Subject: dancing robot toy for our web shop

Hello,

We sell toys online to parents of children from four to eight. We need a dancing light-up robot for hard floors. At one switch it plays a tune, flashes its eyes and hands, and repeats a short dance: it rolls sideways, spreads its legs, spins on the spot, then stands up and rolls on. We expect to sell 200,000 a year.

On fresh cells it should roll at 0.1 m/s or more and spin at 80 rpm or more, with at least three full turns in a dance of no more than 8 seconds. A child should be able to pose each arm 40 degrees forward and back, and turn the head 25 degrees each way.

It runs at 4.5 V on three ordinary AA cells (14.5 x 50.5 mm at most), which the parent buys. Their compartment must open only with a tool, and nothing small may come loose when it does. A cell put in backwards must do no harm.

With its arms hanging it must stay within 225 mm wide, 70 mm deep and 185 mm high, so that it ships in our standard carton. With cells it should weigh no more than 350 g.

Most returns of such toys come from parcels that were dropped and from children who hold on to moving parts. So it must survive drops from 0.9 m onto a hard floor, and a pull of 67 N for 10 s on any part that a child can grip, as the toy standards ask. Holding the wheels, legs or body while it runs must not break the drive.

We can pay 4 dollars each, packed, without cells. We assume a toy maker with its own moulding, printing and assembly halls, and the usual suppliers of turned, cast, pressed and sewn parts, wire goods, magnets, electronics and packaging.

Kind regards,
Purchasing

## Design

## What the dance asks of the drive

The robot has three powered movements: rolling, spreading the legs and spinning. I plan for 330 g with cells, or 3.24 N. The hard moments are these:

- the legs lift the toy back up after the spin;
- a child holds something while the motor runs;
- a 67 N pull acts on an arm, a leg or the foot.

## One motor or several, and what to spin on

| Choice | Taken | Rejected, and why |
|---|---|---|
| Power | One size 130 motor; a cam times the legs | A second motor for the legs: 17 g more, plus a driver and timing control, against a 4 dollar price |
| Spin | A central pedestal that the toy sits down on | Front and rear wheels turning opposite ways: they stand 69 mm apart along the roll but only about 36 mm across it, so they would scrub |
| Driven wheels | Left pair only | Both pairs: the axles move from 69 to 103 mm apart as the legs spread, so one pair must be free to roll outward |
| Cells | Across the back of the torso | In the head: three stacked cells fill its height, and put 69 g at the top |

The pedestal hangs 7 mm clear of the floor while the toy rolls. Each axle lies 14.7 mm outboard of its hip and 43 mm below it. A 25° spread raises it by 43 − (43 cos 25° − 14.7 sin 25°) = 10.2 mm. The sole therefore lands at about 19°, and the wheels end 3 mm off the floor.

## From 7,500 rpm to a dance

On 4.5 V the motor should run at about 7,500 rpm and give 0.45 mN m.

- **Spin:** 8:40, 10:40 and 10:40 give 80:1, then equal mitre gears turn the drive upright. That is 94 rpm.
- **Wheels:** a gear train down the left leg makes it 100:1. With 31 mm wheels that is 0.12 m/s. One gear sits on the hip pin, so the mesh holds at every leg angle.
- **Cam:** 12:40 and 16:48 more give 800:1, one turn in 6.4 s. That is ten turns of the spin shaft, four of them with the sole on the floor.

The cam has two dwells of 70°, a ramp of 90° that spreads the legs and one of 130° that closes them. The longer ramp does the lifting.

| Axis | Needs | Has |
|---|---|---|
| Spin | 3.24 N × 0.2 × 2.3 mm = 1.5 mN m of friction; the rest accelerates the toy | 0.45 × 80 × 0.7 = 25 mN m |
| Driven wheels | They skid at 1.62 N × 0.3 × 15.5 mm = 7.5 mN m | 0.45 × 100 × 0.6 = 27 mN m |
| Each hip | 1.62 N × 28 mm = 45 mN m as the sole leaves the floor | Hip spring preload, about 50 mN m: close for an estimate, so to be measured; if the legs sag, it needs more preload |
| Cam clutch | 3.24 N × 7 mm / 1.5 rad / 3 = 5.0 mN m on average; 11 to 24 estimated with friction | Slips at an estimated 45 mN m |
| Shoulder | Under 0.19 N × 37 mm = 7 mN m, as if all the arm's 19 g sat in the hand | Friction of a squeezed rubber ring, to be tested |
| Neck | No weight to hold | The same kind of ring |

## A foot that grips and a shaft that survives

The foot has to stand still while the body turns. Hard plastic would grip with about 3.24 N × 0.3 × 15.4 mm = 15 mN m, less than the drive's 25, and would slip while the body speeds up. A TPE tread at a friction of 0.8 gives 40. A plate and one screw clamp it to the pedestal.

A 67 N side pull on the foot acts about 24.4 mm below the lower bush. On the 4 mm steel shaft that is 67 × 24.4 / 6.28 = 260 MPa. A 3 mm shaft would see 617 MPa. C10C yields at about 350 MPa cold-drawn but about 200 annealed, so the order must ask for cold-drawn wire. The shaft runs in two plain bushes of the gear case, and a steel washer on its first step carries the toy's weight.

## When a child holds on

A stalled motor could put 2.6 × 80 × 0.7 = 146 mN m on the spin shaft. So the drive to the pedestal and wheels has a sprung face ratchet that slips at an estimated 25 to 40 mN m, depending on friction, and the cam has its own. At each hip, a pin of the cam's slider runs between the two ends of a preloaded torsion spring. A forced leg opens the spring, which limits the load on the cam.

The arms turn 45° each way and the head 30°. Lugs stop them before their wires twist too far. The pegs of neck and shoulders are hollow and pass those wires.

## What each piece is made of

At 200,000 a year, moulds pay for themselves. To hold the price there are no ball bearings: steel pins run in moulded bores.

| Pieces | Material | Process | What it asks of the shape |
|---|---|---|---|
| Shells of head and legs, front shells of torso and arms; hand caps, door, trim, wheels, pedestal | ABS | Injection moulding | Walls of about 1.5 mm (leg cases and cell bay 1.3), 1° of draft, shells parted front and rear; side windows widen toward the seam |
| Rear shells of torso and arms, which carry the 67 N pull | PC | Injection moulding | Walls, draft and parting as for the ABS shells |
| Domes, eye and ear lenses | PC | Injection moulding | Gates of domes and eye lenses where a neighbour hides them |
| Gear case, gears, cam | Acetal | Injection moulding | Gates off the running faces |
| Slider | PA6-GF30 | Injection moulding | Thick pins cored |
| Sole | TPE | Injection moulding | A simple ring |
| Pins, axles, shafts | Steel C10C, nickel-plated | Cold heading; knurled where pieces are pressed on | Steps and collars set the depth of the gears on clutch shafts and axle |
| Cell contacts | Brass C260, nickel-plated | Stamping | Flat, with pressed dimples |
| Cell and hip springs; clutch springs | Spring steel; stainless 304 | Coiling | – |
| Boards | FR4 | Etched and placed | – |

Motor, 28 mm speaker, slide switch, plugs, rubber rings, washer and screws are bought. The speaker must be the 32 ohm type, since an 8 ohm one would draw more than twice the current.

## Cells that a child can't reach

The door hooks in at the top and takes one M2 screw at the bottom, in a brass insert. A nylon washer keeps the screw in the door. The plus contacts lie 0.5 mm behind plastic lips, so the flat end of a reversed cell cannot touch them. The main board is to block reversed polarity too, but its transistor isn't in the model yet.

## Wires

Everything electrical turns with the body, so no slip ring is needed. Two wires go to the cells, two to the motor, two to each hand and four to the head. They are 0.8 mm thick and plug into the main board. The leads of motor, head and hands lie under hooks on the gear case, clear of the cell bay. The caps over the hip pins come within 0.2 mm of that bay, so each hand's lead runs inboard of them.

## Building and opening it

1. Build the motor, both clutches, the pedestal and the legs.
2. Load the front gear case. Slide the legs in from the sides and pin them. Add the last gears and the pedestal, grease, close the case and screw the main board to its back.
3. Build the arms and the head.
4. Lay gearbox, head and arms in the front torso, and plug and hook the leads.
5. Plug in the cells' lead, close the back with four screws, then fit cells and door.

The parent opens only the door. The same four screws open the torso for repair.

## Check against the brief

| Target | Verdict |
|---|---|
| 225 × 70 × 185 mm | Met: 201 × 61 × 165 |
| 350 g with cells | Estimated 330 g; to be weighed |
| 0.1 m/s, 80 rpm on fresh cells | Met by calculation: 0.12 m/s, 94 rpm |
| Three turns, 8 s | Met by calculation: four turns, 6.4 s |
| One switch for tune, lights and repeated dance | Switch, speaker and cam are drawn; the melody chip and the lights of eyes and hands must still be added to the bare boards |
| Arms 40°, head 25° | Travel met: 45° and 30°; the rings' hold is to be tested |
| 4.5 V, three AA cells | Met: 3 × 1.5 V; 14.6 mm pitch and 51.6 mm between the lips take 14.5 × 50.5 |
| Tool to open, nothing loose | Met: one screw, kept in the door; folded tabs and soldered leads hold the contacts |
| Reversed cell | Met by the lips, which keep its flat end 0.5 mm off the contact |
| Held while running | To be tested: both slip torques are estimates |
| 67 N for 10 s | To be tested: about 40 MPa estimated in PC shells that yield at about 60. The shoulder stops must be strengthened, and the hold of pressed wheels and foot and of glued domes worked out |
| Drops from 0.9 m | To be tested |
| 4 dollars | Not costed; one motor, moulded gears and plain bores serve it. Pieces, assembly and packing must be priced before release |

**Weak spots, all still open**

- Under the 67 N pull I estimate about 40 MPa in the rear arm, if the front arm's tongue gives no help, and at the rear torso's upper screws. That is just under what ABS bears, and a torn arm would leave a child with sharp edges. Thicker screw tubes would not fit, as they already come within 0.2 mm of the gear case. So both rear arms and the rear torso are of PC, which yields at about 60 MPa: 60 / 40 gives a margin of 1.5, for 5 g more. The first samples should be pulled there.
- The shoulder stop may dent: 67 N at the hand gives 67 × 37 / 7 = 354 N on 2 × 2.8 mm, or 63 MPa, more than ABS bears. Its ribs must be thicker.
- With all play taken up, the first gear mesh keeps a contact ratio of only about 1.1. That leaves little for moulding errors; if samples run rough, the motor's collar must fit closer.

design.py (build123d, millimetres) builds the pieces and their assembly, and ends with product, the parts list, where each made piece names the folder of its shop programs. Its other words: bodies: what moves as one, the first standing still; joins: how the copies of a body hold; joints: a tree, each at 0 in the pose drawn; holds_by: the pair that keeps a setting, or hand, or load; stops: copies that meet at the end of a range; couples: gears, screws, belts and cables; followers: pushed along until they touch; rolls: how it runs on the floor; cables: drawn only; order: each copy with the way it comes from, and how far; show: about six seconds of the product at work; along: threaded on before the wire is fixed; pushed: stays until it is moved on; yearly: how many are made in a year; spec: the ratings, loads, sizes and flows of such a product; drives: what moves each axis; tools: tool points with their payload. Part 1 of 4:

FILE: design.py
"""Dancing light-up toy robot: one motor rolls it sideways, spreads its legs and spins it on a pedestal."""

import math
from functools import cache

from build123d import *


# Outlines are corners (x, z, radius) as seen from the front, counter-clockwise; handed ones are for the +x side.
# The shells part at y = 0. "side" is -1 for a front half and 1 for a rear half; "hand" is the sign of x.

# ---- Moulding and screws
WALL = 1.5
CASE_WALL = 1.3  # gear case, leg cases and cell bay
DRAFT = 1
PIN_DRAFT, DEEP = 0.6, 6.5  # posts, ribs and bores that are deeper than this
SHUT_DRAFT = 3.5  # edges of the windows in side walls, along which the halves of a mould shut on each other
CORNER_R, ROOT_R = 0.65, 0.4  # inside corners between walls, and at the roots of ribs and bosses
TORSO_ROOM_R, CASE_ROOM_R = 2.9, 2.4  # a room follows its shell's outline with no corner tighter than this
GAP = 0.1  # a side, round inserts and spigots
INLAY, INLAY_DEPTH = 1.1, 0.5  # thickness of the dark inlays and depth of their recesses
LEAD_IN = 0.3
GATE_ROOM = 0.5  # for the stub of a gate
SCREW_D, SCREW_SHORT, SCREW_MEDIUM, SCREW_LONG = 2.2, 6.5, 8, 9.5  # pan-head tapping screws
SCREW_HEAD_D, SCREW_HEAD_H = 4.2, 1.8
PILOT_D, CLEAR_D, COUNTERBORE_D = 1.75, 2.4, 4.6
BOSS_D, TUBE_D, LONG_TUBE_D, TIE_T, TORSO_TIE_T = 4.4, 7, 6.6, 0.9, 1
FUNNEL = 0.7  # the lead-in of a seat that takes its shaft blind
SPIGOT, SEAT = 1, 2.5  # a boss enters its tube by SPIGOT; the screw's head bears SEAT behind the seam
PEG_D, PEG_L = 2, 1.2  # locating pegs

# ---- Axes
SPIN_Y = 2.5  # the pedestal stands a little behind the seam, within 2 of the centre of mass
HIP = (20, 58.5)  # behind the skirt
AXLE = (34.7, 15.5)
SPREAD = 25  # of each leg, outward
SHOULDER = (44.4, 98.2)
SHOULDER_SWING, NECK_SWING = 45, 30  # each way

# ---- Head
HEAD = [(35.8, 110.6, 11), (35.8, 161.7, 18)]
HEAD_FACE = [(32.3, 114.6, 8), (32.3, 155.3, 14)]
HEAD_DEPTH = {-1: 23, 1: 24}
HEAD_BEVEL, HEAD_BLEND, HEAD_EDGE = 6, 6, 2
HEAD_LINE_Y, HEAD_LINE_H = -12, 0.25  # the line round the shell is a step
EAR = [(30, 125.6, 0), (37.9, 128, 0.6), (37.9, 143, 0.6), (30, 145.2, 0)]
EAR_DEPTH = 22.6
EAR_RIBS_Z, EAR_RIB_W, EAR_RIB_L, EAR_RIB_H = (131.2, 135.5, 139.8), 3, 13, 0.6
CREST = [(11.5, 154, 0), (9.4, 164.9, 2.2)]
CREST_DEPTH = {-1: 21.3, 1: 9}
CREST_LENS = [(7.5, 158.2, 0.4), (7.3, 162.7, 1.4)]
NECK_COLLAR = (20, 15.5)  # half width and half depth
HEAD_SCREWS = [(-20, 116), (20, 116), (-17, 156), (17, 156)]
HEAD_BOSS_Y, HEAD_TUBE_Y, HEAD_PILOTS = -12, -13.5, (9.3, 7.9)  # tips of the bosses and of the tubes; the lower and upper pilots reach the wall
VISOR = [(30, 119.7, 10), (30, 152, 10.5)]
CHIN = [(7.6, 115.7, 3), (8.6, 121, 0)]
BEZEL_W, BEZEL_H, VISOR_FLANGE = 1.3, 0.5, 1.2
EYE = (15.2, 137.6)  # the middle dot of an arc
EYE_DOTS = [(-6.5, -2.2), (-3.6, 0), (0, 0), (3.6, 0), (6.5, -2.2)]
EYE_DOT_D = 2.4
EYE_PLATE = [(8.8, -4.4, 1.5), (8.8, 2.2, 1.5)]
EYE_BOARD = [(23, 123.5, 1.5), (23, 143, 1.5)]
EYE_BOARD_Y, EYE_BOARD_SCREWS, EYE_PADS_Z, LAMP_PADS_X = -14.5, [(-15, 128), (15, 128)], 126.5, -20.5
POD_Z, POD_R, POD_H = 135.3, 11.3, 8.8
POD_NECK_D, POD_FLANGE_D, POD_BORE_D = 8, 11, 5
LAMP_X, LAMP_D, LAMP_Y, LAMP_BORE_D, LAMP_SPIGOT = -44.3, 9.4, -18.5, 6.8, 3
GRILLE_Z, GRILLE_PITCH, GRILLE_RINGS, GRILLE_HOLE_D = 137, 3.6, 3, 2.3

# ---- Torso
TORSO = [(7.1, 31.5, 1), (9.4, 35.5, 0.5), (19.1, 35.5, 0.8), (21, 38.3, 1), (31.4, 38.8, 2), (34.8, 43, 2), (31.2, 59.2, 10), (29.5, 67, 1), (35.4, 92.5, 12), (35.4, 104.8, 2), (31.5, 109, 2)]
TORSO_TOP, TORSO_SIDE = TORSO[-1][1], TORSO[-2][0]
BEVEL_Y = 22
FRONT_BEVELS = [0, 0, 0, 0, 2.4, 4.2, 4.2, 4.2, 4.2, 2.6]  # how far each edge of TORSO leans in at FRONT_Y
REAR_BEVELS = [0, 0, 0, 0, 1.2, 2.2, 2.2, 2.2, 2.2, 1.6]  # the same at BACK_Y
FRONT_Y, BACK_Y = -30.5, 27.6
CROWN = [(-24.4, 29, 0), (-28.4, 41, 14), (-28.4, 66, 50), (-30, 80, 50), (-30, 102, 11), (-22.5, 111.5, 0)]  # (y, z) on the centre line
CROWN_R = 250  # across the chest
CHEST_Y, BELLY_Y = CROWN[3][0], CROWN[1][0]
WAIST = [(8, 62.2, 0), (38, 58.2, 0), (38, 69.7, 0), (8, 64.3, 0)]
WAIST_PLAN = [(25.3, -24.8, 0), (36, -13, 0)]  # (x, y) of its floor
COD_BASE = [(6.5, 32.2, 0), (17, 50, 0), (15.6, 60, 0)]
COD_BEVELS = [3, 2.2]
COD_PROFILE = [(-26.4, 30, 0), (-31.2, 45, 20), (-31.2, 64, 0)]  # (y, z)
COD_SLOT_X, COD_SLOT_Z, COD_SLOT_W, COD_SLOT_L, COD_SLOT_DEPTH = 1.7, 40.8, 2.1, 10.2, 0.6
BADGE_Z, BADGE_D, BADGE_Y, BADGE_H, BADGE_RING_R = 63.7, 23, -27.4, 3.6, 9.4
BADGE_SEAT_D, SCOOP_D = 24.4, 33.4
BADGE_NOTCHES, BADGE_NOTCH_W, BADGE_NOTCH_Z = 4, 5.5, 2.3  # in its rim
PANEL = [(8.2, 90.6, 1), (11.4, 87.5, 1), (20.6, 87.5, 1.5), (23.1, 102.5, 12), (22.2, 107.2, 3.5)]
BAR = [(10.1, -1.7, 0.3), (7, 1.7, 0.5)]
BARS_Z, BARS_PITCH = 83.8, 5.4
TORSO_SCREWS = [(-21.7, 102.9), (21.7, 102.9), (-8.8, 41), (8.8, 41)]  # they also hold the gear case
TORSO_BOSS_Y, TORSO_PILOTS = -14, (11.8, 13)  # tips of the bosses; the upper and lower pilots reach the wall
FOOT_RIBS_X, FOOT_RIB_Z, FOOT_RIB_T = (-3.4, 3.4), 35.6, 1.1  # they hold the gear case at the pedestal's lower bush
LEG_WAY = [(19, 25, 0), (45, 25, 0), (45, 66, 0), (30.6, 66, 0), (28.9, 62.6, 2), (29.7, 60.2, 9.7), (29.7, 57.8, 0), (19, 57.8, 0)]  # opening for a guard
LEG_WINDOW = (19.7, 44, 26, 64.5)  # from x, to x, from z, to z at the seam: the edges of that opening which cross the skin
HIP_LIP = [(28.5, 57.85, 0), (30.2, 57.85, 0), (30.2, 60, 0), (29, 67.5, 0), (27.6, 67.5, 0), (27.6, 62.5, 0), (28.5, 60, 0)]  # the flank runs on inside the guard, which wipes over it
CASE_WAY = [(12.1, 30, 0), (23, 30, 0), (23, 42, 0), (15, 42, 0), (12.1, 38.8, 0)]  # opening for a leg case, clear of the lower screw tube
LEG_PLAY = 0.6

# ---- Friction pegs of shoulders and neck
SHOULDER_PEG_D, NECK_PEG_D, SHOULDER_BORE_D = 10, 12, 5.2
RING_CORD, RING_SQUEEZED, THRUST_W = 1.5, 1.15, 1.3  # the ring draws a land of that width against the torso
RING_RAMP = (0.5, 2.4)  # depth and length of the lead-in that takes each half of the torso past a ring
PEG_WALL, PEG_PLAY, FLANGE_W, NECK_FLANGE_T, SHOULDER_FLANGE_T = 1.8, 0.15, 1.7, 2, 3.3
NECK_LUG_X, NECK_LUG_Y = (12.3, 15), 2.5  # under the collar; it runs in a slot in the torso's top
NECK_PAD_X, NECK_PAD_T = {-1: 17, 1: 10.4}, 3  # the torso's top is thicker round the neck
SHOULDER_LUG, STOP_T = 8.2, 2  # the flange's square corner, and the ribs that it meets
PLATE_D, PLATE_T, GUSSET_T, GUSSET_Y, GUSSET_ENDS = 13.6, 2.8, 2, -5, ((37, 3.6), (51, 9.3))  # the peg's root in the ball; (x, height over the axis)

# ---- Cell bay for three AA cells (IEC LR6, 14.5 x 50.5 at most)
CELL_D, CELL_L, CELL_PITCH = 14.3, 50.3, 14.6
BAY_X, BAY_Z, BAY_FLOOR_Y, DOOR_Y, PACK_Y = 27.4, 83.9, 13.5, 28.3, 29.7
CELL_Y = BAY_FLOOR_Y + CELL_PITCH / 2
CELLS_Z = [BAY_Z + k * CELL_PITCH for k in (-1, 0, 1)]
BAY = [(BAY_X, BAY_Z - 1.5 * CELL_PITCH, 0), (BAY_X, BAY_Z + 1.5 * CELL_PITCH, 0)]
PACK = [(29, 60.2, 1.5), (29, 108.5, 1.5)]
DIVIDER_H = 3.6
CONTACT_T, CONTACT_W, CONTACT_H, CONTACT_SLOT, CONTACT_LIP = 0.4, 11, 14, 0.6, 1
DIMPLE_D, DIMPLE_H = 2, 0.7  # 0.5 behind the lips: the shortest plus nub (1.0) reaches it, and a reversed cell doesn't
TAG_W, TAG_L, TAG_HOLE_D = 3, 4.6, 1.2
LOCK_X, LOCK_R, LOCK_L = 4.6, 0.35, 1.2  # a bridge's tab, folded over behind the bay's floor
CELL_SPRING_D, CELL_SPRING_WIRE, CELL_SPRING_FREE = 4.8, 0.4, 7
CELL_SPRING_L = 2 * (BAY_X - CONTACT_T) - DIMPLE_H - CELL_L
DOOR_SCREW, DOOR_LUG_Y = (0, 56.6), 26.3
DOOR_SCREW_D, DOOR_SCREW_L, DOOR_SCREW_HEAD = 2, 6, (4, 1.6)  # ISO 7045 M2
INSERT_D, INSERT_L, INSERT_Y, INSERT_BOSS_D = 3, 3, 24.7, 6.4  # set in from the inside, against a shoulder
KEEPER_D, KEEPER_T = 4, 0.4  # it grips the door screw's thread and keeps it in the door
DOOR_TABS_X, DOOR_TAB_W, DOOR_TAB_H, DOOR_TAB_T = (-14.6, 14.6), 5, 1.2, 1.2

# ---- Main board, on the back of the gear case
BOARD_T = 1.2
MAIN_BOARD = [(23.2, 45.5, 1), (23.2, 57.8, 1)]
MAIN_BOARD_Y, MAIN_BOARD_SCREWS = 15.9, [(-14, 55), (14, 55)]
SWITCH_AT, PAD_HOLE_D = (0, 48.7), 0.9
SOCKET_Z, HAND_SOCKET = 48, (20.1, 53.4)
SOCKETS = {"left hand": (-HAND_SOCKET[0], HAND_SOCKET[1]), "right hand": HAND_SOCKET, "motor": (9.5, SOCKET_Z), "head": (-9.6, SOCKET_Z), "cells": (18, SOCKET_Z)}  # all face the back
WAYS = {"left hand": 2, "right hand": 2, "motor": 3, "head": 4, "cells": 5}  # only the hands' plugs, which are wired alike, fit each other's sockets
WIRES = {"left hand": 2, "right hand": 2, "motor": 2, "head": 4, "cells": 2}  # a pair takes the outermost ways
SOCKET_PITCH, SOCKET_T, SOCKET_H, SOCKET_WALL, PLUG_L, PLUG_TOP, PLUG_GRIP = 1, 2.9, 4.25, 0.5, 5, 6.3, 0.02  # JST SH, top entry
LANES_X = {"left hand": -20.5, "head": -5.3, "motor": 7, "right hand": 20.5}  # where the leads run up the back of the gear case
CLIPS_Z, CLIP_L, CLIP_T, CLIP_ROOM = (70.5, 86), 3, 0.9, 1  # two hooks to a lane, open to opposite sides
HAND_CLIP_X, HAND_CLIP_Z = 16.5, 64.5  # the hands' lower hooks hold their leads inboard of the hip pins' caps, which nearly meet the cell bay

# ---- Arm
BALL_R, BALL_FLAT_X = 11.8, TORSO_SIDE + 0.1
DISC_R, DISC_Y, DISC_RIM, DISC_SLOT = 8.3, 10.8, 0.8, (9.6, 3.4)
ELBOW = [(52.6, 85.8, 0), (60.2, 94.4, 0), (52.6, 102, 0), (45, 93.4, 0)]
ELBOW_Y, ELBOW_WALL = {-1: 4.8, 1: 7.8}, 2  # the rear half carries the arm
TONGUE_W, TONGUE_T, TONGUE_BEARING, SPINE_T, WEB_Y = 7.6, 4.2, -32, 2, 2.2  # they carry the arm across the elbow
FOREARM = [(62.6, 72.8, 1), (78.2, 81.5, 1), (72.2, 90, 18), (59.3, 96.7, 1.2), (50.5, 87.2, 1.2), (57, 77.8, 14)]
FOREARM_Y, FOREARM_BEVEL, FOREARM_BEVELS = 8.4, 2.6, [1.2, 1.4, 1.4, 1.5, 3.4, 3.4]
FOREARM_NOTCH = (58, 77)
PANEL_LINES, LINE_W, LINE_DEPTH = [((57.6, 76.2), (59.4, 82)), ((53.8, 92.2), (58.2, 89.1))], 0.7, 0.35  # grooves from the edges to the inlay
HAND = [(68, 69.1, 0), (96, 69.1, 0.4), (97.3, 70.9, 0.6), (93.5, 74.4, 2), (86.7, 76.3, 0), (86.7, 79.3, 0.4), (76.5, 81, 0), (68, 84, 0), (61.6, 76.6, 0)]
HAND_ROOM = [(68.6, 70.6, 0), (94.3, 70.6, 0), (92.6, 73.1, 0), (85, 75.2, 0), (85, 78, 0), (76, 79.6, 0), (69, 83, 0), (63.5, 76.8, 0)]
HAND_Y, HAND_BEVEL = 7, 0.9
HAND_RIDGE = [(75, 81.3, 0), (83, 78.6, 14), (88, 75.7, 0), (88, 82, 0)]  # the back of the hand is narrower above this crease
KNUCKLE, KNUCKLE_D, KNUCKLE_H = (84.6, 73.2), 7.6, 0.5
KEYHOLE, KEYHOLE_D, KEYHOLE_SMALL_D, KEYHOLE_PITCH = (61.3, 86), 10.2, 5.2, 7
ARM_SCREW, ARM_PEGS = (69.5, 79.6), [(92.6, 71.8), (59.9, 92.8)]
CAP_X, CAP_TOP = 81.3, 69
CAP_H, CAP_TOP_R, CAP_LOW_R, BRIM_R, BRIM_T, CAP_WALL = 8, 16, 17.3, 19, 1, 1.5
HOOK_X, HOOK_W, HOOK_REACH, HOOK_T = 7.1, 8, 1.4, 2.1
CAP_RIB_X, CAP_RIB_T, CAP_RIB_H = 5.85, 1.7, 5.2
ARM_GATE_X, ARM_GATE_D = 11.3, 4  # dimples under the hand, which take the stubs of the arm's gates
DOME_R, DOME_Z, DOME_SKIRT, DOME_WALL = 15.7, 61.6, 2, 1.6
DOME_GATE_R, DOME_GATE_H = 6, 1.8  # a notch in the cap's bore, which takes the stub of the dome's gate
FACET_DEPTH, FACET_RINGS = 0.4, [(0, 1), (21, 6), (40, 12), (59, 14), (78, 16)]  # degrees from the pole, count
HAND_BOARD_D, HAND_BOARD_Z, HAND_BOARD_PEG, HAND_PADS_X = 22, 62, (0, 8), -4

# ---- Leg
GUARD_BACK = [(10, 5, 0), (59.4, 5, 0), (52.2, 25.8, 20), (43.6, 37.2, 20), (38.6, 51.8, 7), (31, 57.2, 0), (10, 62, 0)]
GUARD_SIDE = [(25.9, 0, 0), (25.9, 34.3, 3), (17, 38.6, 5), (17, 75, 0)]  # (y, z)
GUARD_EDGE = [(21.1, 29.6, 6), (27.8, 24.2, 3), (32.5, 27.4, 7), (42, 26.4, 12), (49.6, 14.5, 3), (62, 14.5, 0), (62, 62, 0), (30.2, 62, 0), (30.2, 55, 0), (24.8, 46, 3), (21.1, 37, 3)]
GUARD_BLEND, GUARD_BEAD_W, GUARD_BEAD_H = 2.6, 1.1, 0.3
GUARD_LIP, GUARD_LIP_Y = [(54.9, 14.9, 0), (57.2, 14.9, 0.4), (57.2, 16.1, 0.4), (54.4, 17.2, 0)], 23
BAND_FROM, BAND_Y, BAND_H = (33, 37), 11, 0.6  # a raised band down the flank; it starts at that x and ends at that z, above the vents
VENT_AT, VENT_SLOPE, VENTS_Y, VENT_W, VENT_L, VENT_DEPTH, VENT_OUT_X = (47.6, 31.9), 37, (2.6, 7.4), 1.8, 9, 0.6, 52.5
GUARD_SCREW, GUARD_PEG, LEG_SCREW = (37.6, 38), (28, 46), (35.6, 29.6)
GUARD_POST_D, GUARD_PEG_D = 5.2, 3.4
LEG = [(13.2, 23.3, 9), (22.4, 18.6, 1), (22.4, 3.2, 12.2), (47, 3.2, 12.2), (47, 23, 10), (39.6, 32.6, 3), (33.7, 34.2, 1), (33.7, 53, 2), (26.6, 53.6, 2), (25.6, 60.4, 4), (21.6, 63.4, 3), (16.4, 60.6, 3), (13.2, 50, 10)]
LEG_Y, LEG_EAR_T, LEG_EAR_D = 8.4, 1.2, 5.6
LEG_MOUTH = [(8, 52.5, 0), (20, 52.5, 0), (20, 50, 0), (36, 50, 0), (36, 70, 0), (8, 70, 0)]  # open at the hip
LEVER_X, LEVER_DROP, LEVER_PIN_D, LEVER_CORE_D = 9.3, 5, 5.3, 2.8  # the slider's pins, inward from the hips
FINGER_R, FINGER_Y, FINGER_TIP_Y = (4.2, 6.3), -9.4, -17.2  # each leg's finger lies between the ends of its hip spring and reaches well past them
HIP_SPRING_D, HIP_SPRING_WIRE, HIP_SPRING_PITCH, HIP_SPRING_TURNS, HIP_SPRING_LEG, HIP_SPRING_FREE = 6.6, 1, 1.05, 4.5, 11.6, 30
WHEEL_R, WHEEL_Y, WHEEL_W, WHEEL_RIBS, WHEEL_NICKS, WHEEL_RIB_H, WHEEL_BORE_D = 15.5, 13, 11, 48, 8, 0.4, 1.97
WHEEL_MARK = [(1.6, 11.4, 0.2), (0, 13.4, 0.2), (-1.6, 11.4, 0.2)]  # a sunk triangle beside the hub ring
WHEEL_FACE = [(15.6, 9.2, 0), (14.2, 11, 1.5), (9.9, 11, 0), (9.5, 11.7, 0.3), (8.5, 11.7, 0.3), (8, 10.7, 0), (6.3, 10.7, 0), (5, 12.4, 2), (2.9, 12.6, 0), (2.2, 13.3, 1), (0, 13.4, 0)]  # (r, z)
WHEEL_INSIDE = [(13.6, -1, 0), (13.4, 9.3, 1), (5, 9.3, 0), (4, 11, 0), (2.4, 11, 0), (2.2, -1, 0)]  # (r, z)

# ---- Pedestal
SOLE_Z, SOLE_T, SOLE_SQUEEZE = 7, 1.1, 0.15  # the sole is a disc with a tread round its rim, clamped from below by a plate
SOLE_PLATE_R, SOLE_PLATE_Z, SOLE_PLATE_T, SOLE_CUP_D = 14, 7.5, 1.3, 8.4
LEDGE_Z, SOLE_BOSS_Z = SOLE_PLATE_Z + SOLE_PLATE_T + SOLE_T, 10.4
SOLE_SEAT_Z = SOLE_BOSS_Z - 1.2  # of the screw's head
SHAFT_Z, PRESS_TOP_Z = (16.4, 64), 22.6  # the shaft stops on a floor in the bell, and is tight in it below PRESS_TOP_Z
BELL = [(16.9, 8, 0), (16.8, 10.6, 0), (16.2, 10.9, 0), (13.3, 18.6, 14), (7.4, 23.8, 0.5), (6.2, 23.8, 0), (5.9, 23.2, 0), (3.2, 23.2, 0), (3.1, 31, 0)]
BELL_INSIDE = [(15.2, 7, 0), (15.1, LEDGE_Z, 0), (13, LEDGE_Z, 0), (12.9, 13.4, 4), (10.9, 17, 8), (6.3, 21.6, 0), (3.8, 21.6, 0), (3.7, 15, 0.5), (2.4, 15, 0), (2.3, SOLE_BOSS_Z, 0), (0, SOLE_BOSS_Z, 0), (0, 7, 0)]  # (r, z)
SCALLOPS, SCALLOP_R, SCALLOP_AT, SCALLOP_LEAN = 6, 9, (12.4, 16.6), 34

# ---- Gearing
MODULE, PRESSURE_ANGLE, BACKLASH, SHIFT = 0.5, 20, 0.1, 0.35
HIP_PLAY = 0.07  # more backlash for the idlers at the hip, whose neighbour swings with the leg
MOTOR_TEETH, WHEEL_TEETH, PINION_TEETH = 8, 40, 10  # 8:40, 10:40, 10:40 = 80:1 at the pedestal
TAKE_OFF_TEETH, CAM_PINION_TEETH, CAM_TEETH = 12, 16, 48  # 12:40, 16:48 = 800:1 at the cam
DRIVE_TEETH, HIP_TEETH, IDLER_TEETH, AXLE_TEETH = 32, 20, 32, 40  # 100:1 at the wheels
MITRE_MODULE, MITRE_TEETH, MITRE_FACE = 0.6, 16, 2.2
GEAR_W, HUB_D, END_PLAY = 2.5, 4, 0.2
WEB_DEPTH, WELL_D, WELL_DEPTH = 1, 1.8, 0.6  # gates lie in a sunk web or in a well, under the running faces
PIN_D, RUN_D, LEG_RUN_D, SEAT_D = 2, 2.1, 2.2, 2.05  # steel pins; bores that run in acetal and in the legs, and that locate
PRESS_D, PINION_BORE_D = 1.96, 1.97  # bores that are pressed on a knurl, and on the motor's plain shaft
PIN_L, IDLER_PIN_L, AXLE_L, CLUTCH_SHAFT_L = 30, 15, 47, 33
JOURNAL_D, COLLAR_D, COLLAR_T, AXLE_COLLAR_D = 3, 4.8, 0.8, 3.2  # of the clutch shafts, and the axle's stop for its gear
SHAFT_D, SHAFT_NECK_D, SHAFT_TIP_D, SHAFT_PLAY = 4, 3, 2.5, 0.2  # the pedestal shaft steps down under the thrust washer, and again under the mitre
WASHER_D, WASHER_T = 6, 0.5
UPPER_BUSH_Z, LOWER_BUSH_Z, BUSH_W = (54, 57.4), (33.4, 36.4), 6.4
DOGS, DOG_R, DOG_H, DOG_TOP = 6, (2.8, 5.2), 0.7, 0.8  # face ratchet with 45 degree flanks
CLUTCH_SPRING_D, CLUTCH_SPRING_WIRE, CLUTCH_SPRING_L, CLUTCH_SPRING_FREE = 4.4, 0.5, 5.1, 6.9  # 4.2 N on the spin clutch
CAM_SPRING_D, CAM_SPRING_WIRE, CAM_SPRING_L, CAM_SPRING_FREE = 4.6, 0.6, 8, 11  # 7.6 N on the cam clutch, which lifts the toy
CAM_R, CAM_PIN_D, CAM_W, CAM_GROOVE_DEPTH = 8.8, 2.5, 4, 2.6
CAM_DWELL, CAM_OPENING, CAM_CLOSING = 70, 90, 130  # the ramp that lifts the toy is the long one
HIP_SPIGOT_D, HIP_SPIGOT_L, HIP_CUP_D = 3.6, 1.2, 6.6  # the hip idler sits on the leg's front boss, and its hub in a cup of the rear one, before its pin goes in
# Rear faces of the gears, from the back of the case forward
FIRST_Y, SECOND_Y, DRIVE_Y, SPIN_CLUTCH_Y, CAM_CLUTCH_Y, CAM_Y = 8.3, 5.4, -3.2, -6, -10, -14.3
FIRST_HUB_Y, SECOND_PINION_Y, CAM_HUB_Y, SLIDER_Y, SLIDER_T = -5, -9.4, -6, -18.6, 2
SECOND_POCKET = 2.4  # the case's boss reaches so far into the second gear, which keeps its bore short enough to be straight
MOTOR_Y, PINION_W, PINION_HUB_D, PINION_HUB_L = 1.2, 4.7, 4.6, 1.9
NOSE_D, NOSE_BORE_D, NOSE_L, NOSE_OPEN, PINION_ROOM_D = 8.6, 6.2, 2.2, (190, 342), 5.9  # the rear case's collar on the motor's bearing boss, open toward the gears
CASE_Y = {-1: -20.8, 1: 8.8}  # inner faces
PIN_Y, FIRST_PIN_Y, HIP_PIN_Y = 9, 10.6, 11.1  # rear ends of the pins
HIP_BOSS_D, HIP_BOSS_Y, FUNNEL_BOSS_D = 6.6, -16, 4.8
END_CAP_T = 1.1  # beyond the ends of shafts that reach through the case's walls
CASE = [(20, 52.6, 2), (24.3, 56, 2), (24.3, 66, 3), (26.3, 76, 5), (26.3, 93, 5), (17.5, 101.8, 5), (-17.4, 101.8, 3), (-24.6, 95, 3), (-27.1, 84, 8), (-27.1, 74, 6), (-24.3, 66, 3), (-24.3, 56, 2), (-20, 52.6, 2)]
COLUMN_X, COLUMN_Y, COLUMN_TOP = 4.7, 5, UPPER_BUSH_Z[0] + CASE_WALL
CASE_FLANGE, SADDLE_D = [(6.35, 34.4, 0.3), (6.35, 43.4, 0), (12.2, 43.4, 0.3), (12.2, 51, 2)], 7.4  # it sits on the torso's tubes, and reaches down between them to take a side load on the pedestal
CASE_SCREWS, CASE_TOP_SCREW = [(-7.4, 48.6), (7.4, 48.6)], (-0.4, 97.8)
CASE_MOUTH_Z, EAR_T, EAR_HOLE_D = 64.6, 1.4, 4.75
SLIDER = [(3.35, 55.6, 0.5), (5, 55.6, 0.5), (5, 53.4, 0.5), (14.4, 53.4, 1.5), (14.4, 60.5, 1.5), (9.6, 62.5, 2), (9.6, 78.6, 1), (17, 80, 2), (17, 95, 2), (13.8, 99.2, 1.5), (10.3, 99.2, 1.5), (7, 95, 2), (6, 82, 3), (1.5, 78, 3), (-7, 78, 3), (-8.6, 62.5, 2), (-14.4, 60.5, 1.5), (-14.4, 53.4, 1.5), (-5, 53.4, 0.5), (-5, 55.6, 0.5), (-3.35, 55.6, 0.5), (-3.35, 75.2, 2), (3.35, 75.2, 2)]
SPIN_SHAFT = (0, 68.3)
SECOND_BEARING, FIRST_BEARING, MOTOR_BEARING, CAM_CLUTCH_BEARING, CAM_BEARING = 102, 187, 76, 14, 92  # each shaft's direction from the one before it

# ---- Bought units
MOTOR_D, MOTOR_FLATS, MOTOR_L, MOTOR_CAP, MOTOR_TABS = 20.1, 15.1, 25, 5, 3  # size 130
MOTOR_SHAFT_L, MOTOR_BOSS_D, MOTOR_BOSS_H, MOTOR_TAB_X = 9, 6.1, 1.6, 6.6
SPEAKER_D, SPEAKER_H, SPEAKER_RIM, SPEAKER_RIM_H, SPEAKER_TRAY, SPEAKER_FLOOR, SPEAKER_CUP, SPEAKER_VENT = 28, 5, 2, 0.6, 2.6, 22, 13.5, 2.2
SPEAKER_Y = HEAD_DEPTH[1] - WALL - 1
SWITCH_L, SWITCH_W, SWITCH_H, SWITCH_LEVER, SWITCH_KNOB, SWITCH_TRAVEL = 11.6, 4, 5, 8, (2.5, 2), 2.5
CAPACITOR_D, CAPACITOR_T, CAPACITOR_AT, LEAD_D = 5, 2.2, 6.2, 0.5
LED_D, LED_FLANGE_D, LED_H, LED_LEADS, LED_PITCH = 3, 3.8, 5.2, 4, 2.5
WIRE_D, WIRE_PITCH, WIRE_BEND = 0.8, 0.88, 2.8  # 28 AWG


# ---- Places worked out from the sizes
def toward(start, length, degrees):
    return start[0] + length * math.cos(math.radians(degrees)), start[1] + length * math.sin(math.radians(degrees))


def bearing(a, b):
    return math.degrees(math.atan2(b[1] - a[1], b[0] - a[0]))


def centres(teeth, other):
    return MODULE * (teeth + other) / 2


def between(a, from_a, b, from_b, turn):
    """Where an idler stands that meshes with the gears at a and b."""
    span = math.dist(a, b)
    return toward(a, from_a, bearing(a, b) + turn * math.degrees(math.acos((from_a**2 + span**2 - from_b**2) / (2 * from_a * span))))


def handed(point, hand):
    return (hand * point[0], *point[1:])


SECOND_SHAFT = toward(SPIN_SHAFT, centres(PINION_TEETH, WHEEL_TEETH), SECOND_BEARING)
FIRST_SHAFT = toward(SECOND_SHAFT, centres(PINION_TEETH, WHEEL_TEETH), FIRST_BEARING)
MOTOR_SHAFT = toward(FIRST_SHAFT, centres(MOTOR_TEETH, WHEEL_TEETH), MOTOR_BEARING)
CAM_CLUTCH_SHAFT = toward(SPIN_SHAFT, centres(TAKE_OFF_TEETH, WHEEL_TEETH), CAM_CLUTCH_BEARING)
CAM_SHAFT = toward(CAM_CLUTCH_SHAFT, centres(CAM_PINION_TEETH, CAM_TEETH), CAM_BEARING)
TRANSFER_SHAFT = between(SPIN_SHAFT, centres(DRIVE_TEETH, HIP_TEETH), handed(HIP, -1), centres(HIP_TEETH, HIP_TEETH), -1)
KNEE_BEARING = 126.5  # of the lower idler, from the axle
LOWER_IDLER = toward(AXLE, centres(IDLER_TEETH, AXLE_TEETH), KNEE_BEARING)
UPPER_IDLER = between(HIP, centres(HIP_TEETH, IDLER_TEETH), LOWER_IDLER, centres(IDLER_TEETH, IDLER_TEETH), 1)
LEVER_PIN, LEVER_PIN_SPREAD = ((HIP[0] - LEVER_X, HIP[1] - LEVER_X * math.tan(math.radians(LEVER_DROP + spread))) for spread in (0, SPREAD))
STROKE = LEVER_PIN[1] - LEVER_PIN_SPREAD[1]
MITRE_R = MITRE_MODULE * MITRE_TEETH / 2
CASE_OUT = {side: y + side * CASE_WALL for side, y in CASE_Y.items()}
IDLER_HUB = -DRIVE_Y - END_PLAY
IDLER_FRONT_Y = DRIVE_Y - GEAR_W - END_PLAY
TIGHT = PIN_D - PRESS_D  # what a bore is under its knurled shaft

ADD, CUT, KEEP = Mode.ADD, Mode.SUBTRACT, Mode.INTERSECT
UP = (Align.CENTER, Align.CENTER, Align.MIN)
DOWN = (Align.CENTER, Align.CENTER, Align.MAX)


# ---- Sketches and features that many pieces share
def lean(length, draft=DRAFT):
    return abs(length) * math.tan(math.radians(draft))


def facing(y):
    """The sketch plane at that depth, with x to the right and z up."""
    return Plane((0, y, 0), x_dir=(1, 0, 0), z_dir=(0, -1, 0))


def whole(half):
    """A symmetric outline from its right half."""
    return [*half, *(handed(corner, -1) for corner in reversed(half))]


def turned(outline, hand):
    return outline if hand > 0 else [handed(corner, -1) for corner in reversed(outline)]


def oblong(x0, x1, z0, z1, radius=0):
    x0, x1 = sorted((x0, x1))
    return [(x0, z0, radius), (x1, z0, radius), (x1, z1, radius), (x0, z1, radius)]


def around(centre, width, height, radius=0):
    return oblong(centre[0] - width / 2, centre[0] + width / 2, centre[1] - height / 2, centre[1] + height / 2, radius)


def inset(outline, by, bevels=None):
    """The outline with every edge moved in by `by`, and each by its entry in bevels as well."""
    moved, bevels = [], bevels or [0] * len(outline)
    for k, (u, v, radius) in enumerate(outline):
        here = Vector(u, v)
        a, b = (here - Vector(outline[k - 1][:2])).normalized(), (Vector(outline[(k + 1) % len(outline)][:2]) - here).normalized()
        turn = a.cross(b).Z
        here += (b * (by + bevels[k - 1]) - a * (by + bevels[k])) / turn
        moved.append((here.X, here.Y, radius and max(radius - math.copysign(1, turn) * by, 0.2)))
    return moved


def sketch(outline, plane=Plane.XY):
    """The face inside an outline, with its corners rounded; a radius shrinks where its edge is too short for it."""
    count, points = len(outline), [Vector(corner[:2]) for corner in outline]
    ways = [[(points[(k + step) % count] - here).normalized() for step in (-1, 1)] for k, here in enumerate(points)]
    halves = [math.radians(a.get_angle(b)) / 2 for a, b in ways]
    runs = [corner[2] / math.tan(half) for corner, half in zip(outline, halves)]
    room = [0.99 * (points[k] - points[k - 1]).length / max(runs[k] + runs[k - 1], 1e-9) for k in range(count)]
    runs = [run * min(1, room[k], room[(k + 1) % count]) for k, run in enumerate(runs)]
    ends = [(here + a * run, here + b * run) for here, (a, b), run in zip(points, ways, runs)]
    edges = []
    for k, (here, (a, b), half, run) in enumerate(zip(points, ways, halves, runs)):
        edges.append(Edge.make_line(ends[k - 1][1], ends[k][0]))
        if run:
            edges.append(Edge.make_three_point_arc(ends[k][0], here + (a + b).normalized() * run * (1 - math.sin(half)) / math.cos(half), ends[k][1]))
    return plane * Face(Wire(edges))


def prism(outline, y0, y1, mode=ADD, by=0, draft=DRAFT):
    """The outline, moved in by `by` at y0, drawn to y1 with draft; a negative draft widens it."""
    loft([sketch(inset(outline, by), facing(y0)), sketch(inset(outline, by + lean(y1 - y0, draft)), facing(y1))], ruled=True, mode=mode)


def edges_at(body, y):
    """The edges that lie flat at that depth."""
    return [e for e in body.edges() if abs(e.center().Y - y) < 0.01 and e.bounding_box().size.Y < 0.01]


def tray(outline, y0, y1, mode=ADD, by=0, draft=DRAFT, radius=CORNER_R):
    """A prism that is rounded where its walls meet its floor at y1."""
    with BuildPart() as solid:
        prism(outline, y0, y1, ADD, by, draft)
        fillet(edges_at(solid, y1), radius)
    add(solid.part, mode=mode)


def eased(outline, radius):
    """The outline with no outside corner tighter than that, so that the room within it can be rounded."""
    points = [Vector(corner[:2]) for corner in outline]
    outside = [(here - points[k - 1]).cross(points[(k + 1) % len(points)] - here).Z > 0 for k, here in enumerate(points)]
    return [(x, z, max(own, radius * convex)) for (x, z, own), convex in zip(outline, outside)]


def round_new(body, where=lambda edge: True, radius=ROOT_R):
    """Rounds the edges along which the last feature has met the body."""
    fillet(body.edges(Select.NEW).filter_by(where), radius)


def lengthwise(edge):
    """It runs into the depth, and doesn't lie flat as the seam does."""
    return edge.bounding_box().size.Y > 0.5


def round_roots(body, places, y, radius=ROOT_R):
    """Rounds the roots of the posts that stand at those places, on the face at y."""
    rings = [e for e in edges_at(body, y) if e.geom_type == GeomType.CIRCLE]
    fillet([e for e in rings if any(math.dist(at, (e.arc_center.X, e.arc_center.Z)) < 0.01 for at in places)], radius)


def along_y(at, y0, y1):
    return Plane((at[0], y0, at[1]), x_dir=(1, 0, 0), z_dir=(0, math.copysign(1, y1 - y0), 0))


def posts(places, root_y, tip_y, d, mode=ADD, draft=PIN_DRAFT):
    """Round posts, d across at the tip and wider toward the root."""
    length = abs(tip_y - root_y)
    with Locations(*(along_y(at, root_y, tip_y) for at in places)):
        Cone(d / 2 + lean(length, draft), d / 2, length, align=UP, mode=mode)


def pin_holes(places, mouth_y, end_y, d, mode=CUT, lead=LEAD_IN):
    """Cored holes with a lead-in at the mouth, d across at the far end; deep ones have draft."""
    length, r = abs(end_y - mouth_y), d / 2
    mouth = r + lean(length, PIN_DRAFT) * (length > DEEP)
    with BuildPart() as pin:
        lathe([(0, 0), (mouth + lead * (1 - (length > DEEP) / 2), 0), (mouth, lead), (r, length), (0, length)])
    with Locations(*(along_y(at, mouth_y, end_y) for at in places)):
        add(pin.part, mode=mode)


def rods(places, y0, y1, d, mode=ADD):
    with Locations(*(along_y(at, y0, y1) for at in places)):
        Cylinder(d / 2, abs(y1 - y0), align=UP, mode=mode)


def lathe(profile, mode=ADD, plane=Plane.XZ):
    """A profile of (r, z) or (r, z, radius), revolved about the plane's upright axis."""
    revolve(sketch([(*corner, 0)[:3] for corner in profile], plane), Axis(plane.origin, plane.y_dir), mode=mode)


def keep_half(side):
    split(bisect_by=facing(0), keep=Keep.TOP if side < 0 else Keep.BOTTOM)


def other_hand(part):
    with BuildPart() as mirrored:
        add(part)
        mirror(about=Plane.YZ, mode=Mode.REPLACE)
    return mirrored.part


def screw_bosses(places, root_y, depth, tip_y=SPIGOT):
    """In the room of a front half: bosses with their pilot holes."""
    posts(places, root_y, tip_y, BOSS_D, CUT)
    pin_holes(places, tip_y, tip_y - depth, PILOT_D - 2 * lean(depth - SCREW_MEDIUM / 2, PIN_DRAFT), ADD)


def boss_tips(places, tip_y=SPIGOT, from_y=0):
    """The ends of those bosses, which stand past the seam."""
    posts(places, from_y, tip_y, BOSS_D)
    pin_holes(places, tip_y, from_y, PILOT_D + 2 * lean(SCREW_MEDIUM / 2, PIN_DRAFT))


def link(a, b, width):
    """Outline of a straight bar from a to b."""
    way = bearing(a, b)
    return [(*toward(end, width / 2, way + turn), 0) for end, turn in ((a, -90), (b, -90), (b, 90), (a, 90))]


def rib_section(x, wall_z, tip_z, thick, taper=0):
    """Outline of a rib with rounded roots, whose foot lies just inside the wall."""
    way, half = math.copysign(1, tip_z - wall_z), thick / 2
    foot = wall_z - way * 0.02
    flank = [(half + 2 * ROOT_R, foot - way * ROOT_R, 0), (half + 2 * ROOT_R, foot, 0), (half, foot, ROOT_R), (half - taper, tip_z, 0)]
    return [(x + u, z, radius) for u, z, radius in whole(flank)]


def tie(at, degrees, width, tip_y, root_y):
    """In a room: a web from a boss to the wall beside it."""
    prism(link(at, toward(at, 6, degrees), width), tip_y, root_y, CUT, draft=-PIN_DRAFT)


def screw_tubes(places, root_y, tip_y=0, socket=SPIGOT):
    """In the room of a rear half: tubes that take the bosses' tips and pass the screws."""
    posts(places, root_y, tip_y, TUBE_D, CUT)
    if socket:
        pin_holes(places, tip_y, tip_y + socket, BOSS_D + 2 * GAP, ADD)
    rods(places, tip_y - 1, tip_y + SEAT + 0.5, CLEAR_D)


def long_tubes(places, root_y, tip_y, boss_y):
    """In the room of a rear half: tubes that reach far past the seam and slide over the front half's short bosses."""
    posts(places, root_y, tip_y, LONG_TUBE_D + GAP, CUT)
    pin_holes(places, tip_y, boss_y, BOSS_D + 2 * GAP, ADD, 0.5)
    rods(places, boss_y - 0.5, boss_y + WALL + 0.5, CLEAR_D)


def screw_wells(places, mouth_y, boss_y):
    """The insides of those tubes, down to the screws' heads."""
    with BuildPart() as wells:
        posts(places, mouth_y, boss_y + WALL, COUNTERBORE_D)
    return wells.part


def friction_peg(d, thick, plane):
    """Peg with a thrust land and a flange; it runs from the wall's outside, at the plane's origin, against the plane's y."""
    r, rim, under = d / 2, d / 2 + FLANGE_W, -WALL - RING_SQUEEZED
    lathe([(0, 1), (r + THRUST_W, 1), (r + THRUST_W, 0.03), (r, 0), (r, under + 0.05), (rim, under - 0.05), (rim, under - thick + 0.05), (0, under - thick - 0.1)], plane=plane)


NECK_PLANE = Plane((0, 0, TORSO_TOP), x_dir=(1, 0, 0), z_dir=(0, -1, 0))
SHOULDER_PLANE = Plane((TORSO_SIDE, 0, SHOULDER[1]), x_dir=(0, 0, -1), z_dir=(0, -1, 0))


# ---- Head
def head_form(side, by=0):
    """Half of the head's rounded box; with `by`, the room inside it."""
    depth = HEAD_DEPTH[side]
    crease = depth - HEAD_BEVEL - by / 3
    with BuildPart() as form:
        loft([sketch(inset(whole(HEAD), by), facing(-side * by / 10)), sketch(inset(whole(HEAD), by + lean(crease)), facing(side * crease)), sketch(inset(whole(HEAD_FACE), by / 2), facing(side * (depth - by)))], ruled=True)
        for y, radius in ((crease, HEAD_BLEND), (depth - by, HEAD_EDGE)):
            fillet(edges_at(form, side * y), radius - by)
    return form.part


def visor_opening(y0, y1, mode, by=0):
    for outline in (VISOR, CHIN):
        prism(whole(outline), y0, y1, mode, by)


def head_wells():
    return screw_wells(HEAD_SCREWS, HEAD_DEPTH[1] + 1, HEAD_BOSS_Y)


@cache
def head_skin(side):
    with BuildPart() as skin:
        add(head_form(side))
        if side < 0:
            with BuildPart(mode=Mode.PRIVATE) as step:
                prism(whole(HEAD), HEAD_LINE_Y, -HEAD_DEPTH[side], by=-WALL)
                prism(whole(HEAD), HEAD_LINE_Y, -HEAD_DEPTH[side], CUT, lean(HEAD_LINE_Y) + HEAD_LINE_H)
            add(step.part, mode=CUT)
        prism(whole(CREST), 0, side * CREST_DEPTH[side])
        with BuildPart(mode=Mode.PRIVATE) as collar:
            prism(oblong(-25, 25, TORSO_TOP + GAP, HEAD[0][1] + 1), 0, side * HEAD_DEPTH[side])
            with BuildSketch(Plane.XY.offset(TORSO_TOP - 1)):
                Ellipse(*NECK_COLLAR)
            extrude(amount=5, mode=KEEP)
        add(collar.part)
        friction_peg(NECK_PEG_D, NECK_FLANGE_T, NECK_PLANE)
        prism(oblong(*NECK_LUG_X, TORSO_TOP - WALL, TORSO_TOP + 1), 0, side * NECK_LUG_Y)
        keep_half(side)
        if side < 0:
            for hand in (1, -1):
                prism(turned(EAR, hand), 0, -EAR_DEPTH)
            for z in EAR_RIBS_Z:
                prism(around((EAR[1][0], z), 2 * EAR_RIB_H, EAR_RIB_W), 0, -EAR_RIB_L)
            prism(whole(CREST_LENS), -CREST_DEPTH[-1] + INLAY_DEPTH, -HEAD_DEPTH[-1], CUT, -GAP, -DRAFT)
        else:
            prism(EAR, 0, WALL)  # closes the ear that has no pod
            posts(HEAD_SCREWS, WALL, HEAD_TUBE_Y, LONG_TUBE_D)
            add(head_wells(), mode=CUT)
    return skin.part


@cache
def head_room(side):
    depth = HEAD_DEPTH[side]
    with BuildPart() as room:
        add(head_form(side, WALL))
        prism(whole(CREST), -side * 0.1, side * (CREST_DEPTH[side] - WALL - INLAY_DEPTH), by=WALL)
        with Locations((0, 0, TORSO_TOP)):
            Cylinder(NECK_PEG_D / 2 - PEG_WALL, 12)  # wire way
        with Locations(Plane((-HEAD[0][0], 0, POD_Z), z_dir=(1, 0, 0))):
            Cylinder(POD_NECK_D / 2 + GAP, 8)
        if side < 0:
            for hand in (1, -1):
                prism(turned(EAR, hand), 0.1, -EAR_DEPTH + 2 * WALL, by=WALL)
            visor_opening(-depth + WALL + 0.1, -depth - 1, ADD, -GAP)
            for x, z in HEAD_SCREWS:
                tie((x, z), math.copysign(90, z - POD_Z), TIE_T, HEAD_TUBE_Y - 0.5, -depth)
                screw_bosses([(x, z)], -depth, HEAD_PILOTS[z > POD_Z], HEAD_BOSS_Y)
        else:
            for x, z in HEAD_SCREWS:
                tie((x, z), math.copysign(90, z - POD_Z), LONG_TUBE_D - 2, -0.2, depth)
            long_tubes(HEAD_SCREWS, depth, HEAD_TUBE_Y, HEAD_BOSS_Y)
            centre = [(0, GRILLE_Z)]
            posts(centre, depth, SPEAKER_Y - 2, SPEAKER_D + 2 * (GAP + CASE_WALL), CUT)
            pin_holes(centre, SPEAKER_Y - 2, SPEAKER_Y, SPEAKER_D + 2 * GAP, ADD)
            rods(centre, SPEAKER_Y - 1, depth - WALL, SPEAKER_D - 2 * SPEAKER_RIM + 1.4)
            holes = [toward(centre[0], ring * GRILLE_PITCH, 60 * k / ring) for ring in range(1, GRILLE_RINGS + 1) for k in range(6 * ring)]
            rods(centre + holes, depth - WALL - 0.5, depth + 1, GRILLE_HOLE_D)
    return room.part


def make_head_front():
    with BuildPart() as shell:
        add(head_skin(-1))
        add(head_room(-1), mode=CUT)
    return shell.part


def make_head_rear():
    with BuildPart() as shell:
        add(head_skin(1))
        add(head_room(1), mode=CUT)
    return shell.part


VISOR_Y = -HEAD_DEPTH[-1] + WALL  # its flange lies on the inside of the face


def make_visor():
    face, back = -HEAD_DEPTH[-1], VISOR_Y + INLAY
    with BuildPart() as visor:
        visor_opening(VISOR_Y, face, ADD)
        prism(whole(VISOR), face, face - BEZEL_H, by=0.1, draft=20)
        prism(whole(VISOR), face, face - 1, CUT, BEZEL_W, -20)
        prism(whole(VISOR), VISOR_Y, back, by=-VISOR_FLANGE)
        prism(whole(VISOR), back, VISOR_Y, CUT, BEZEL_W)
        posts(EYE_BOARD_SCREWS, VISOR_Y, EYE_BOARD_Y, BOSS_D)
        pin_holes(EYE_BOARD_SCREWS, EYE_BOARD_Y, VISOR_Y + 0.3, PILOT_D)
        rods([(hand * EYE[0] + x, EYE[1] + z) for hand in (1, -1) for x, z in EYE_DOTS], VISOR_Y, face, EYE_DOT_D + 2 * GAP, CUT)
    return visor.part


def make_eye_lens():
    """Light guide: five studs reach through the visor."""
    with BuildPart() as lens:
        prism(whole(EYE_PLATE), INLAY, 0)
        posts(EYE_DOTS, 0, -WALL - 0.2, EYE_DOT_D - 0.05)
        chamfer(lens.edges().group_by(Axis.Y)[0], 0.3)
    return lens.part


def make_crest_lens():
    seat = -CREST_DEPTH[-1] + INLAY_DEPTH
    with BuildPart() as lens:
        prism(whole(CREST_LENS), seat, seat - INLAY)
        prism(whole(CREST_LENS), seat - INLAY, seat - INLAY - 0.3, by=0.8, draft=30)
    return lens.part


POD_PLANE = Plane((-HEAD[0][0] - GAP, 0, POD_Z), x_dir=(0, 0, 1), z_dir=(0, -1, 0))  # its y points away from the head
POD_STEP = EAR[1][0] - HEAD[0][0]  # the front half sits on the ear

@cache
def pod_skin(side):
    seat = POD_STEP * (side < 0)
    under = seat - WALL - 2 * GAP - 0.1
    with BuildPart() as skin:
        lathe([(0, 0), (POD_R, 0.2), (POD_R - 0.8, POD_H - 1.6, 6), (0, POD_H)], plane=POD_PLANE)
        if side < 0:
            prism(turned(EAR, -1), 0.1, -POD_R - 1, CUT, -GAP, PIN_DRAFT)
        lathe([(0, seat + 1), (POD_NECK_D / 2, seat + 1), (POD_NECK_D / 2, under + 0.05), (POD_FLANGE_D / 2, under - 0.05), (POD_FLANGE_D / 2, under - 1.2), (0, under - 1.5)], plane=POD_PLANE)
        keep_half(side)
        if side < 0:
            posts([(LAMP_X, POD_Z)], 0, LAMP_Y, LAMP_D, draft=DRAFT)
        else:
            r = LAMP_D / 2 + lean(LAMP_Y)
            lathe([(0, 0), (r, 0), (r - 0.2, 7, 4.5), (0, 7)], plane=Plane((LAMP_X, 0, POD_Z), x_dir=(0, 0, 1), z_dir=(-1, 0, 0)))
    return skin.part


@cache
def pod_room(side):
    with BuildPart() as room:
        floor = WALL + POD_STEP * (side < 0)
        lathe([(0, floor - 0.1), (POD_R - WALL - 0.3, floor + 0.1), (POD_R - WALL - 0.7, POD_H - WALL - 1.4, 2), (0, POD_H - WALL)], plane=POD_PLANE)
        lathe(oblong(0, POD_BORE_D / 2, -6, floor + 1), plane=POD_PLANE)
        posts([(LAMP_X, POD_Z)], -side * 0.1, LAMP_Y - 0.1 if side < 0 else 4.5, LAMP_BORE_D - 0.6 * (side > 0))
    return room.part


def ear_pod(side):
    with BuildPart() as pod:
        add(pod_skin(side))
        add(pod_room(side), mode=CUT)
    return pod.part


def make_ear_pod_front():
    return ear_pod(-1)


def make_ear_pod_rear():
    return ear_pod(1)


def make_ear_lens():
    r, spigot = LAMP_D / 2, LAMP_BORE_D / 2 - 0.05
    with BuildPart() as lens:
        lathe([(0, -LAMP_SPIGOT), (spigot - LEAD_IN, -LAMP_SPIGOT), (spigot - 0.04, LEAD_IN - LAMP_SPIGOT), (spigot, 0), (r, 0), (r - 0.1, r, r - 0.3), (0, r)])
        lathe([(0, -LAMP_SPIGOT), (LED_D / 2 + 0.08, -LAMP_SPIGOT), (LED_D / 2 + 0.02, 2.2, 1.2), (0, 2.2)], CUT)
    return lens.part


# ---- Torso
def across(profile, x0, x1, mode=ADD):
    """A profile of (y, z, radius), drawn straight from x0 to x1."""
    extrude(sketch(profile, Plane.YZ.offset(x0)), x1 - x0, dir=(1, 0, 0), mode=mode)


def closed(profile, y=10):
    """A front profile, given from below, closed behind."""
    return [(y, profile[0][1], 0), (y, profile[-1][1], 0), *reversed(profile)]


@cache
def crown(by=0):
    """What lies behind the curved front of the chest and belly."""
    with BuildPart() as solid:
        axis = Axis((0, CHEST_Y + CROWN_R, 0), (0, 0, 1))
        revolve(sketch(inset(closed(CROWN), by), Plane.YZ).rotate(axis, -12), axis, 24)
    return solid.part


def torso_form(side, by=0):
    bevels, end = (FRONT_BEVELS, FRONT_Y) if side < 0 else (REAR_BEVELS, BACK_Y - by)
    outline, bevels = eased(whole(TORSO), TORSO_ROOM_R * bool(by)), [*bevels, 0, *reversed(bevels), 0]
    with BuildPart() as form:
        loft([sketch(inset(outline, by), facing(-side * by / 10)), sketch(inset(outline, by + lean(BEVEL_Y)), facing(side * (BEVEL_Y - by / 3))), sketch(inset(outline, by + lean(end), bevels), facing(end))], ruled=True)
        if side < 0:
            add(crown(by), mode=KEEP)
        if by:
            fillet(form.edges(Select.NEW) if side < 0 else edges_at(form, end), CORNER_R)
    return form.part


def waist_recess(hand, by=0):
    """The sunk band between chest and skirt; with `by`, the wall behind it too."""
    (x0, y0, _), (x1, y1, _) = WAIST_PLAN
    plan = inset([(0, y0, 0), (0, FRONT_Y - 5, 0), (x1 + 5, FRONT_Y - 5, 0), (x1 + 5, y1, 0), (x1, y1, 0), (x0, y0, 0)], -by)
    with BuildPart() as recess:
        prism(turned(WAIST, hand), y0, FRONT_Y - 3, by=-by, draft=-2 * DRAFT)
        prism(turned(WAIST, hand), y0, y1 + 3, by=-by, draft=2 * DRAFT)
        extrude(sketch(turned(plan, hand)), TORSO_TOP, dir=(0, 0, 1), mode=KEEP)
        if not by:
            fillet([e for e in recess.edges() if e.length > 10 and e.bounding_box().min.Y > y0 - 0.01 and e.bounding_box().size.X > 5], ROOT_R)
        posts([(0, BADGE_Z)], y0 + 3, FRONT_Y - 4, BADGE_SEAT_D - 2 * by - 0.8, CUT, DRAFT)
    return recess.part


def codpiece(by=0, deeper=0):
    bevels, tip = [*COD_BEVELS, 0, *reversed(COD_BEVELS), 0], COD_PROFILE[-1][0] - 0.3
    with BuildPart() as cod:
        loft([sketch(inset(whole(COD_BASE), by), facing(-BEVEL_Y - 1 + by)), sketch(inset(whole(COD_BASE), by + 0.3, bevels), facing(tip))], ruled=True)
        across(inset(closed(COD_PROFILE), by + deeper), -20, 20, KEEP)
    return cod.part


def badge_seat(by=0, mode=CUT):
    """The flat seat of the badge, and the scoop that opens from it."""
    r, tip = BADGE_SEAT_D / 2 + by, COD_PROFILE[-1][0]
    plane = Plane((0, by, BADGE_Z), x_dir=(1, 0, 0), z_dir=(0, 0, -1))
    lathe([(0, -BADGE_Y), (r, -BADGE_Y, CORNER_R), (r + 0.1, -BELLY_Y + 0.5), (SCOOP_D / 2 + by, -tip), (SCOOP_D / 2 + by + 1, -tip + 3), (0, -tip + 3)], mode, plane)


def bar_outline(k):
    """The upper (1) or lower (-1) of the two bars under the chest panel."""
    return [(k * x, BARS_Z + k * (BARS_PITCH / 2 + z), radius) for x, z, radius in whole(BAR)]


@cache
def leg_way(side, hand):
    """Room for a guard through its whole spread, and for the leg case."""
    with BuildPart() as way:
        across(inset(whole(GUARD_SIDE), -LEG_PLAY), -10, 70)
        add(way.part.rotate(Axis((HIP[0], 0, HIP[1]), (0, -1, 0)), SPREAD))
        prism(LEG_WAY, -side * 0.2, side * 30, KEEP, draft=PIN_DRAFT)
        prism(oblong(*LEG_WINDOW), -side * 0.2, side * 30, KEEP, draft=SHUT_DRAFT)
        prism(CASE_WAY, -side * 0.2, side * (LEG_Y + LEG_PLAY), draft=SHUT_DRAFT)
    return way.part if hand > 0 else other_hand(way.part)


def neck_slot(side):
    """The way of the neck's lug; its end meets the lug's flank at the end of the swing."""
    inner, outer = (toward(toward((0, 0), r, NECK_SWING), NECK_LUG_Y + 0.05, NECK_SWING + 90) for r in (NECK_LUG_X[0] - 0.3, 20))
    with BuildPart() as slot:
        extrude(sketch([(x, side * y, 0) for x, y in ((inner[0] - lean(inner[1], SHUT_DRAFT), -0.1), (20, -0.1), outer, inner)], Plane.XY.offset(TORSO_TOP - WALL - 0.2)), 4, dir=(0, 0, 1))
        Cylinder(NECK_COLLAR[1], TORSO_TOP + 1, align=UP, mode=KEEP)
    return slot.part


def peg_seats(room, side):
    """In the torso's room: bores for neck and shoulders, with their lead-ins and the stops that their lugs meet."""
    low, half = SHOULDER[1] - SHOULDER_LUG + 0.2, SHOULDER_PEG_D / 2 + THRUST_W
    for hand in (1, -1):
        prism(oblong(hand * (BAY_X + 0.5), hand * TORSO_SIDE, low, low + STOP_T), side * (SHOULDER_LUG + 0.05), -side * FRONT_Y, CUT, draft=-PIN_DRAFT)
        round_new(room)
    with BuildPart(mode=Mode.PRIVATE) as pad:
        prism(oblong(-NECK_PAD_X[side], NECK_PAD_X[side], TORSO_TOP - NECK_PAD_T, TORSO_TOP), -side * 0.2, -side * FRONT_Y, draft=-PIN_DRAFT)
        Cylinder(NECK_PEG_D / 2 + FLANGE_W + 0.5, TORSO_TOP - WALL, align=UP, mode=CUT)
    add(pad.part, mode=CUT)
    round_new(room, lambda edge: edge.center().Y * side > 1)
    with Locations((0, 0, TORSO_TOP)):
        Cylinder(NECK_PEG_D / 2 + PEG_PLAY, 6)
    add(neck_slot(side))
    depth, length = RING_RAMP
    ramp = [(-side * 0.1, depth - WALL), (side * length, -WALL - 0.05), (-side * 0.1, -WALL - depth)]  # (y, out from the wall's outside)
    across([(y, TORSO_TOP + out, 0) for y, out in ramp], -NECK_PEG_D / 2 - RING_CORD, NECK_PEG_D / 2 + RING_CORD)
    for hand in (1, -1):
        with Locations(Plane((hand * TORSO_SIDE, 0, SHOULDER[1]), z_dir=(1, 0, 0))):
            Cylinder(SHOULDER_PEG_D / 2 + PEG_PLAY, 6)
        extrude(sketch([(hand * (TORSO_SIDE + out), y, 0) for y, out in ramp], Plane.XY.offset(SHOULDER[1])), half, both=True)


def leg_seats(side):
    """In the torso's room: the openings for the legs, under their lips, and the ribs at the gear case's foot."""
    tip, root = SPIN_Y + side * COLUMN_Y, -side * FRONT_Y
    for x in FOOT_RIBS_X:
        ends = ((tip, 0), (root, lean(root - tip, PIN_DRAFT)))
        loft([sketch(rib_section(x, TORSO[0][1] + WALL + lean(y), FOOT_RIB_Z + grown, FOOT_RIB_T + 2 * grown), facing(y)) for y, grown in ends], ruled=True, mode=CUT)
    for hand in (1, -1):
        prism(turned(HIP_LIP, hand), -side * 0.2, -side * FRONT_Y, CUT, 0.1, -PIN_DRAFT)
        add(leg_way(side, hand))
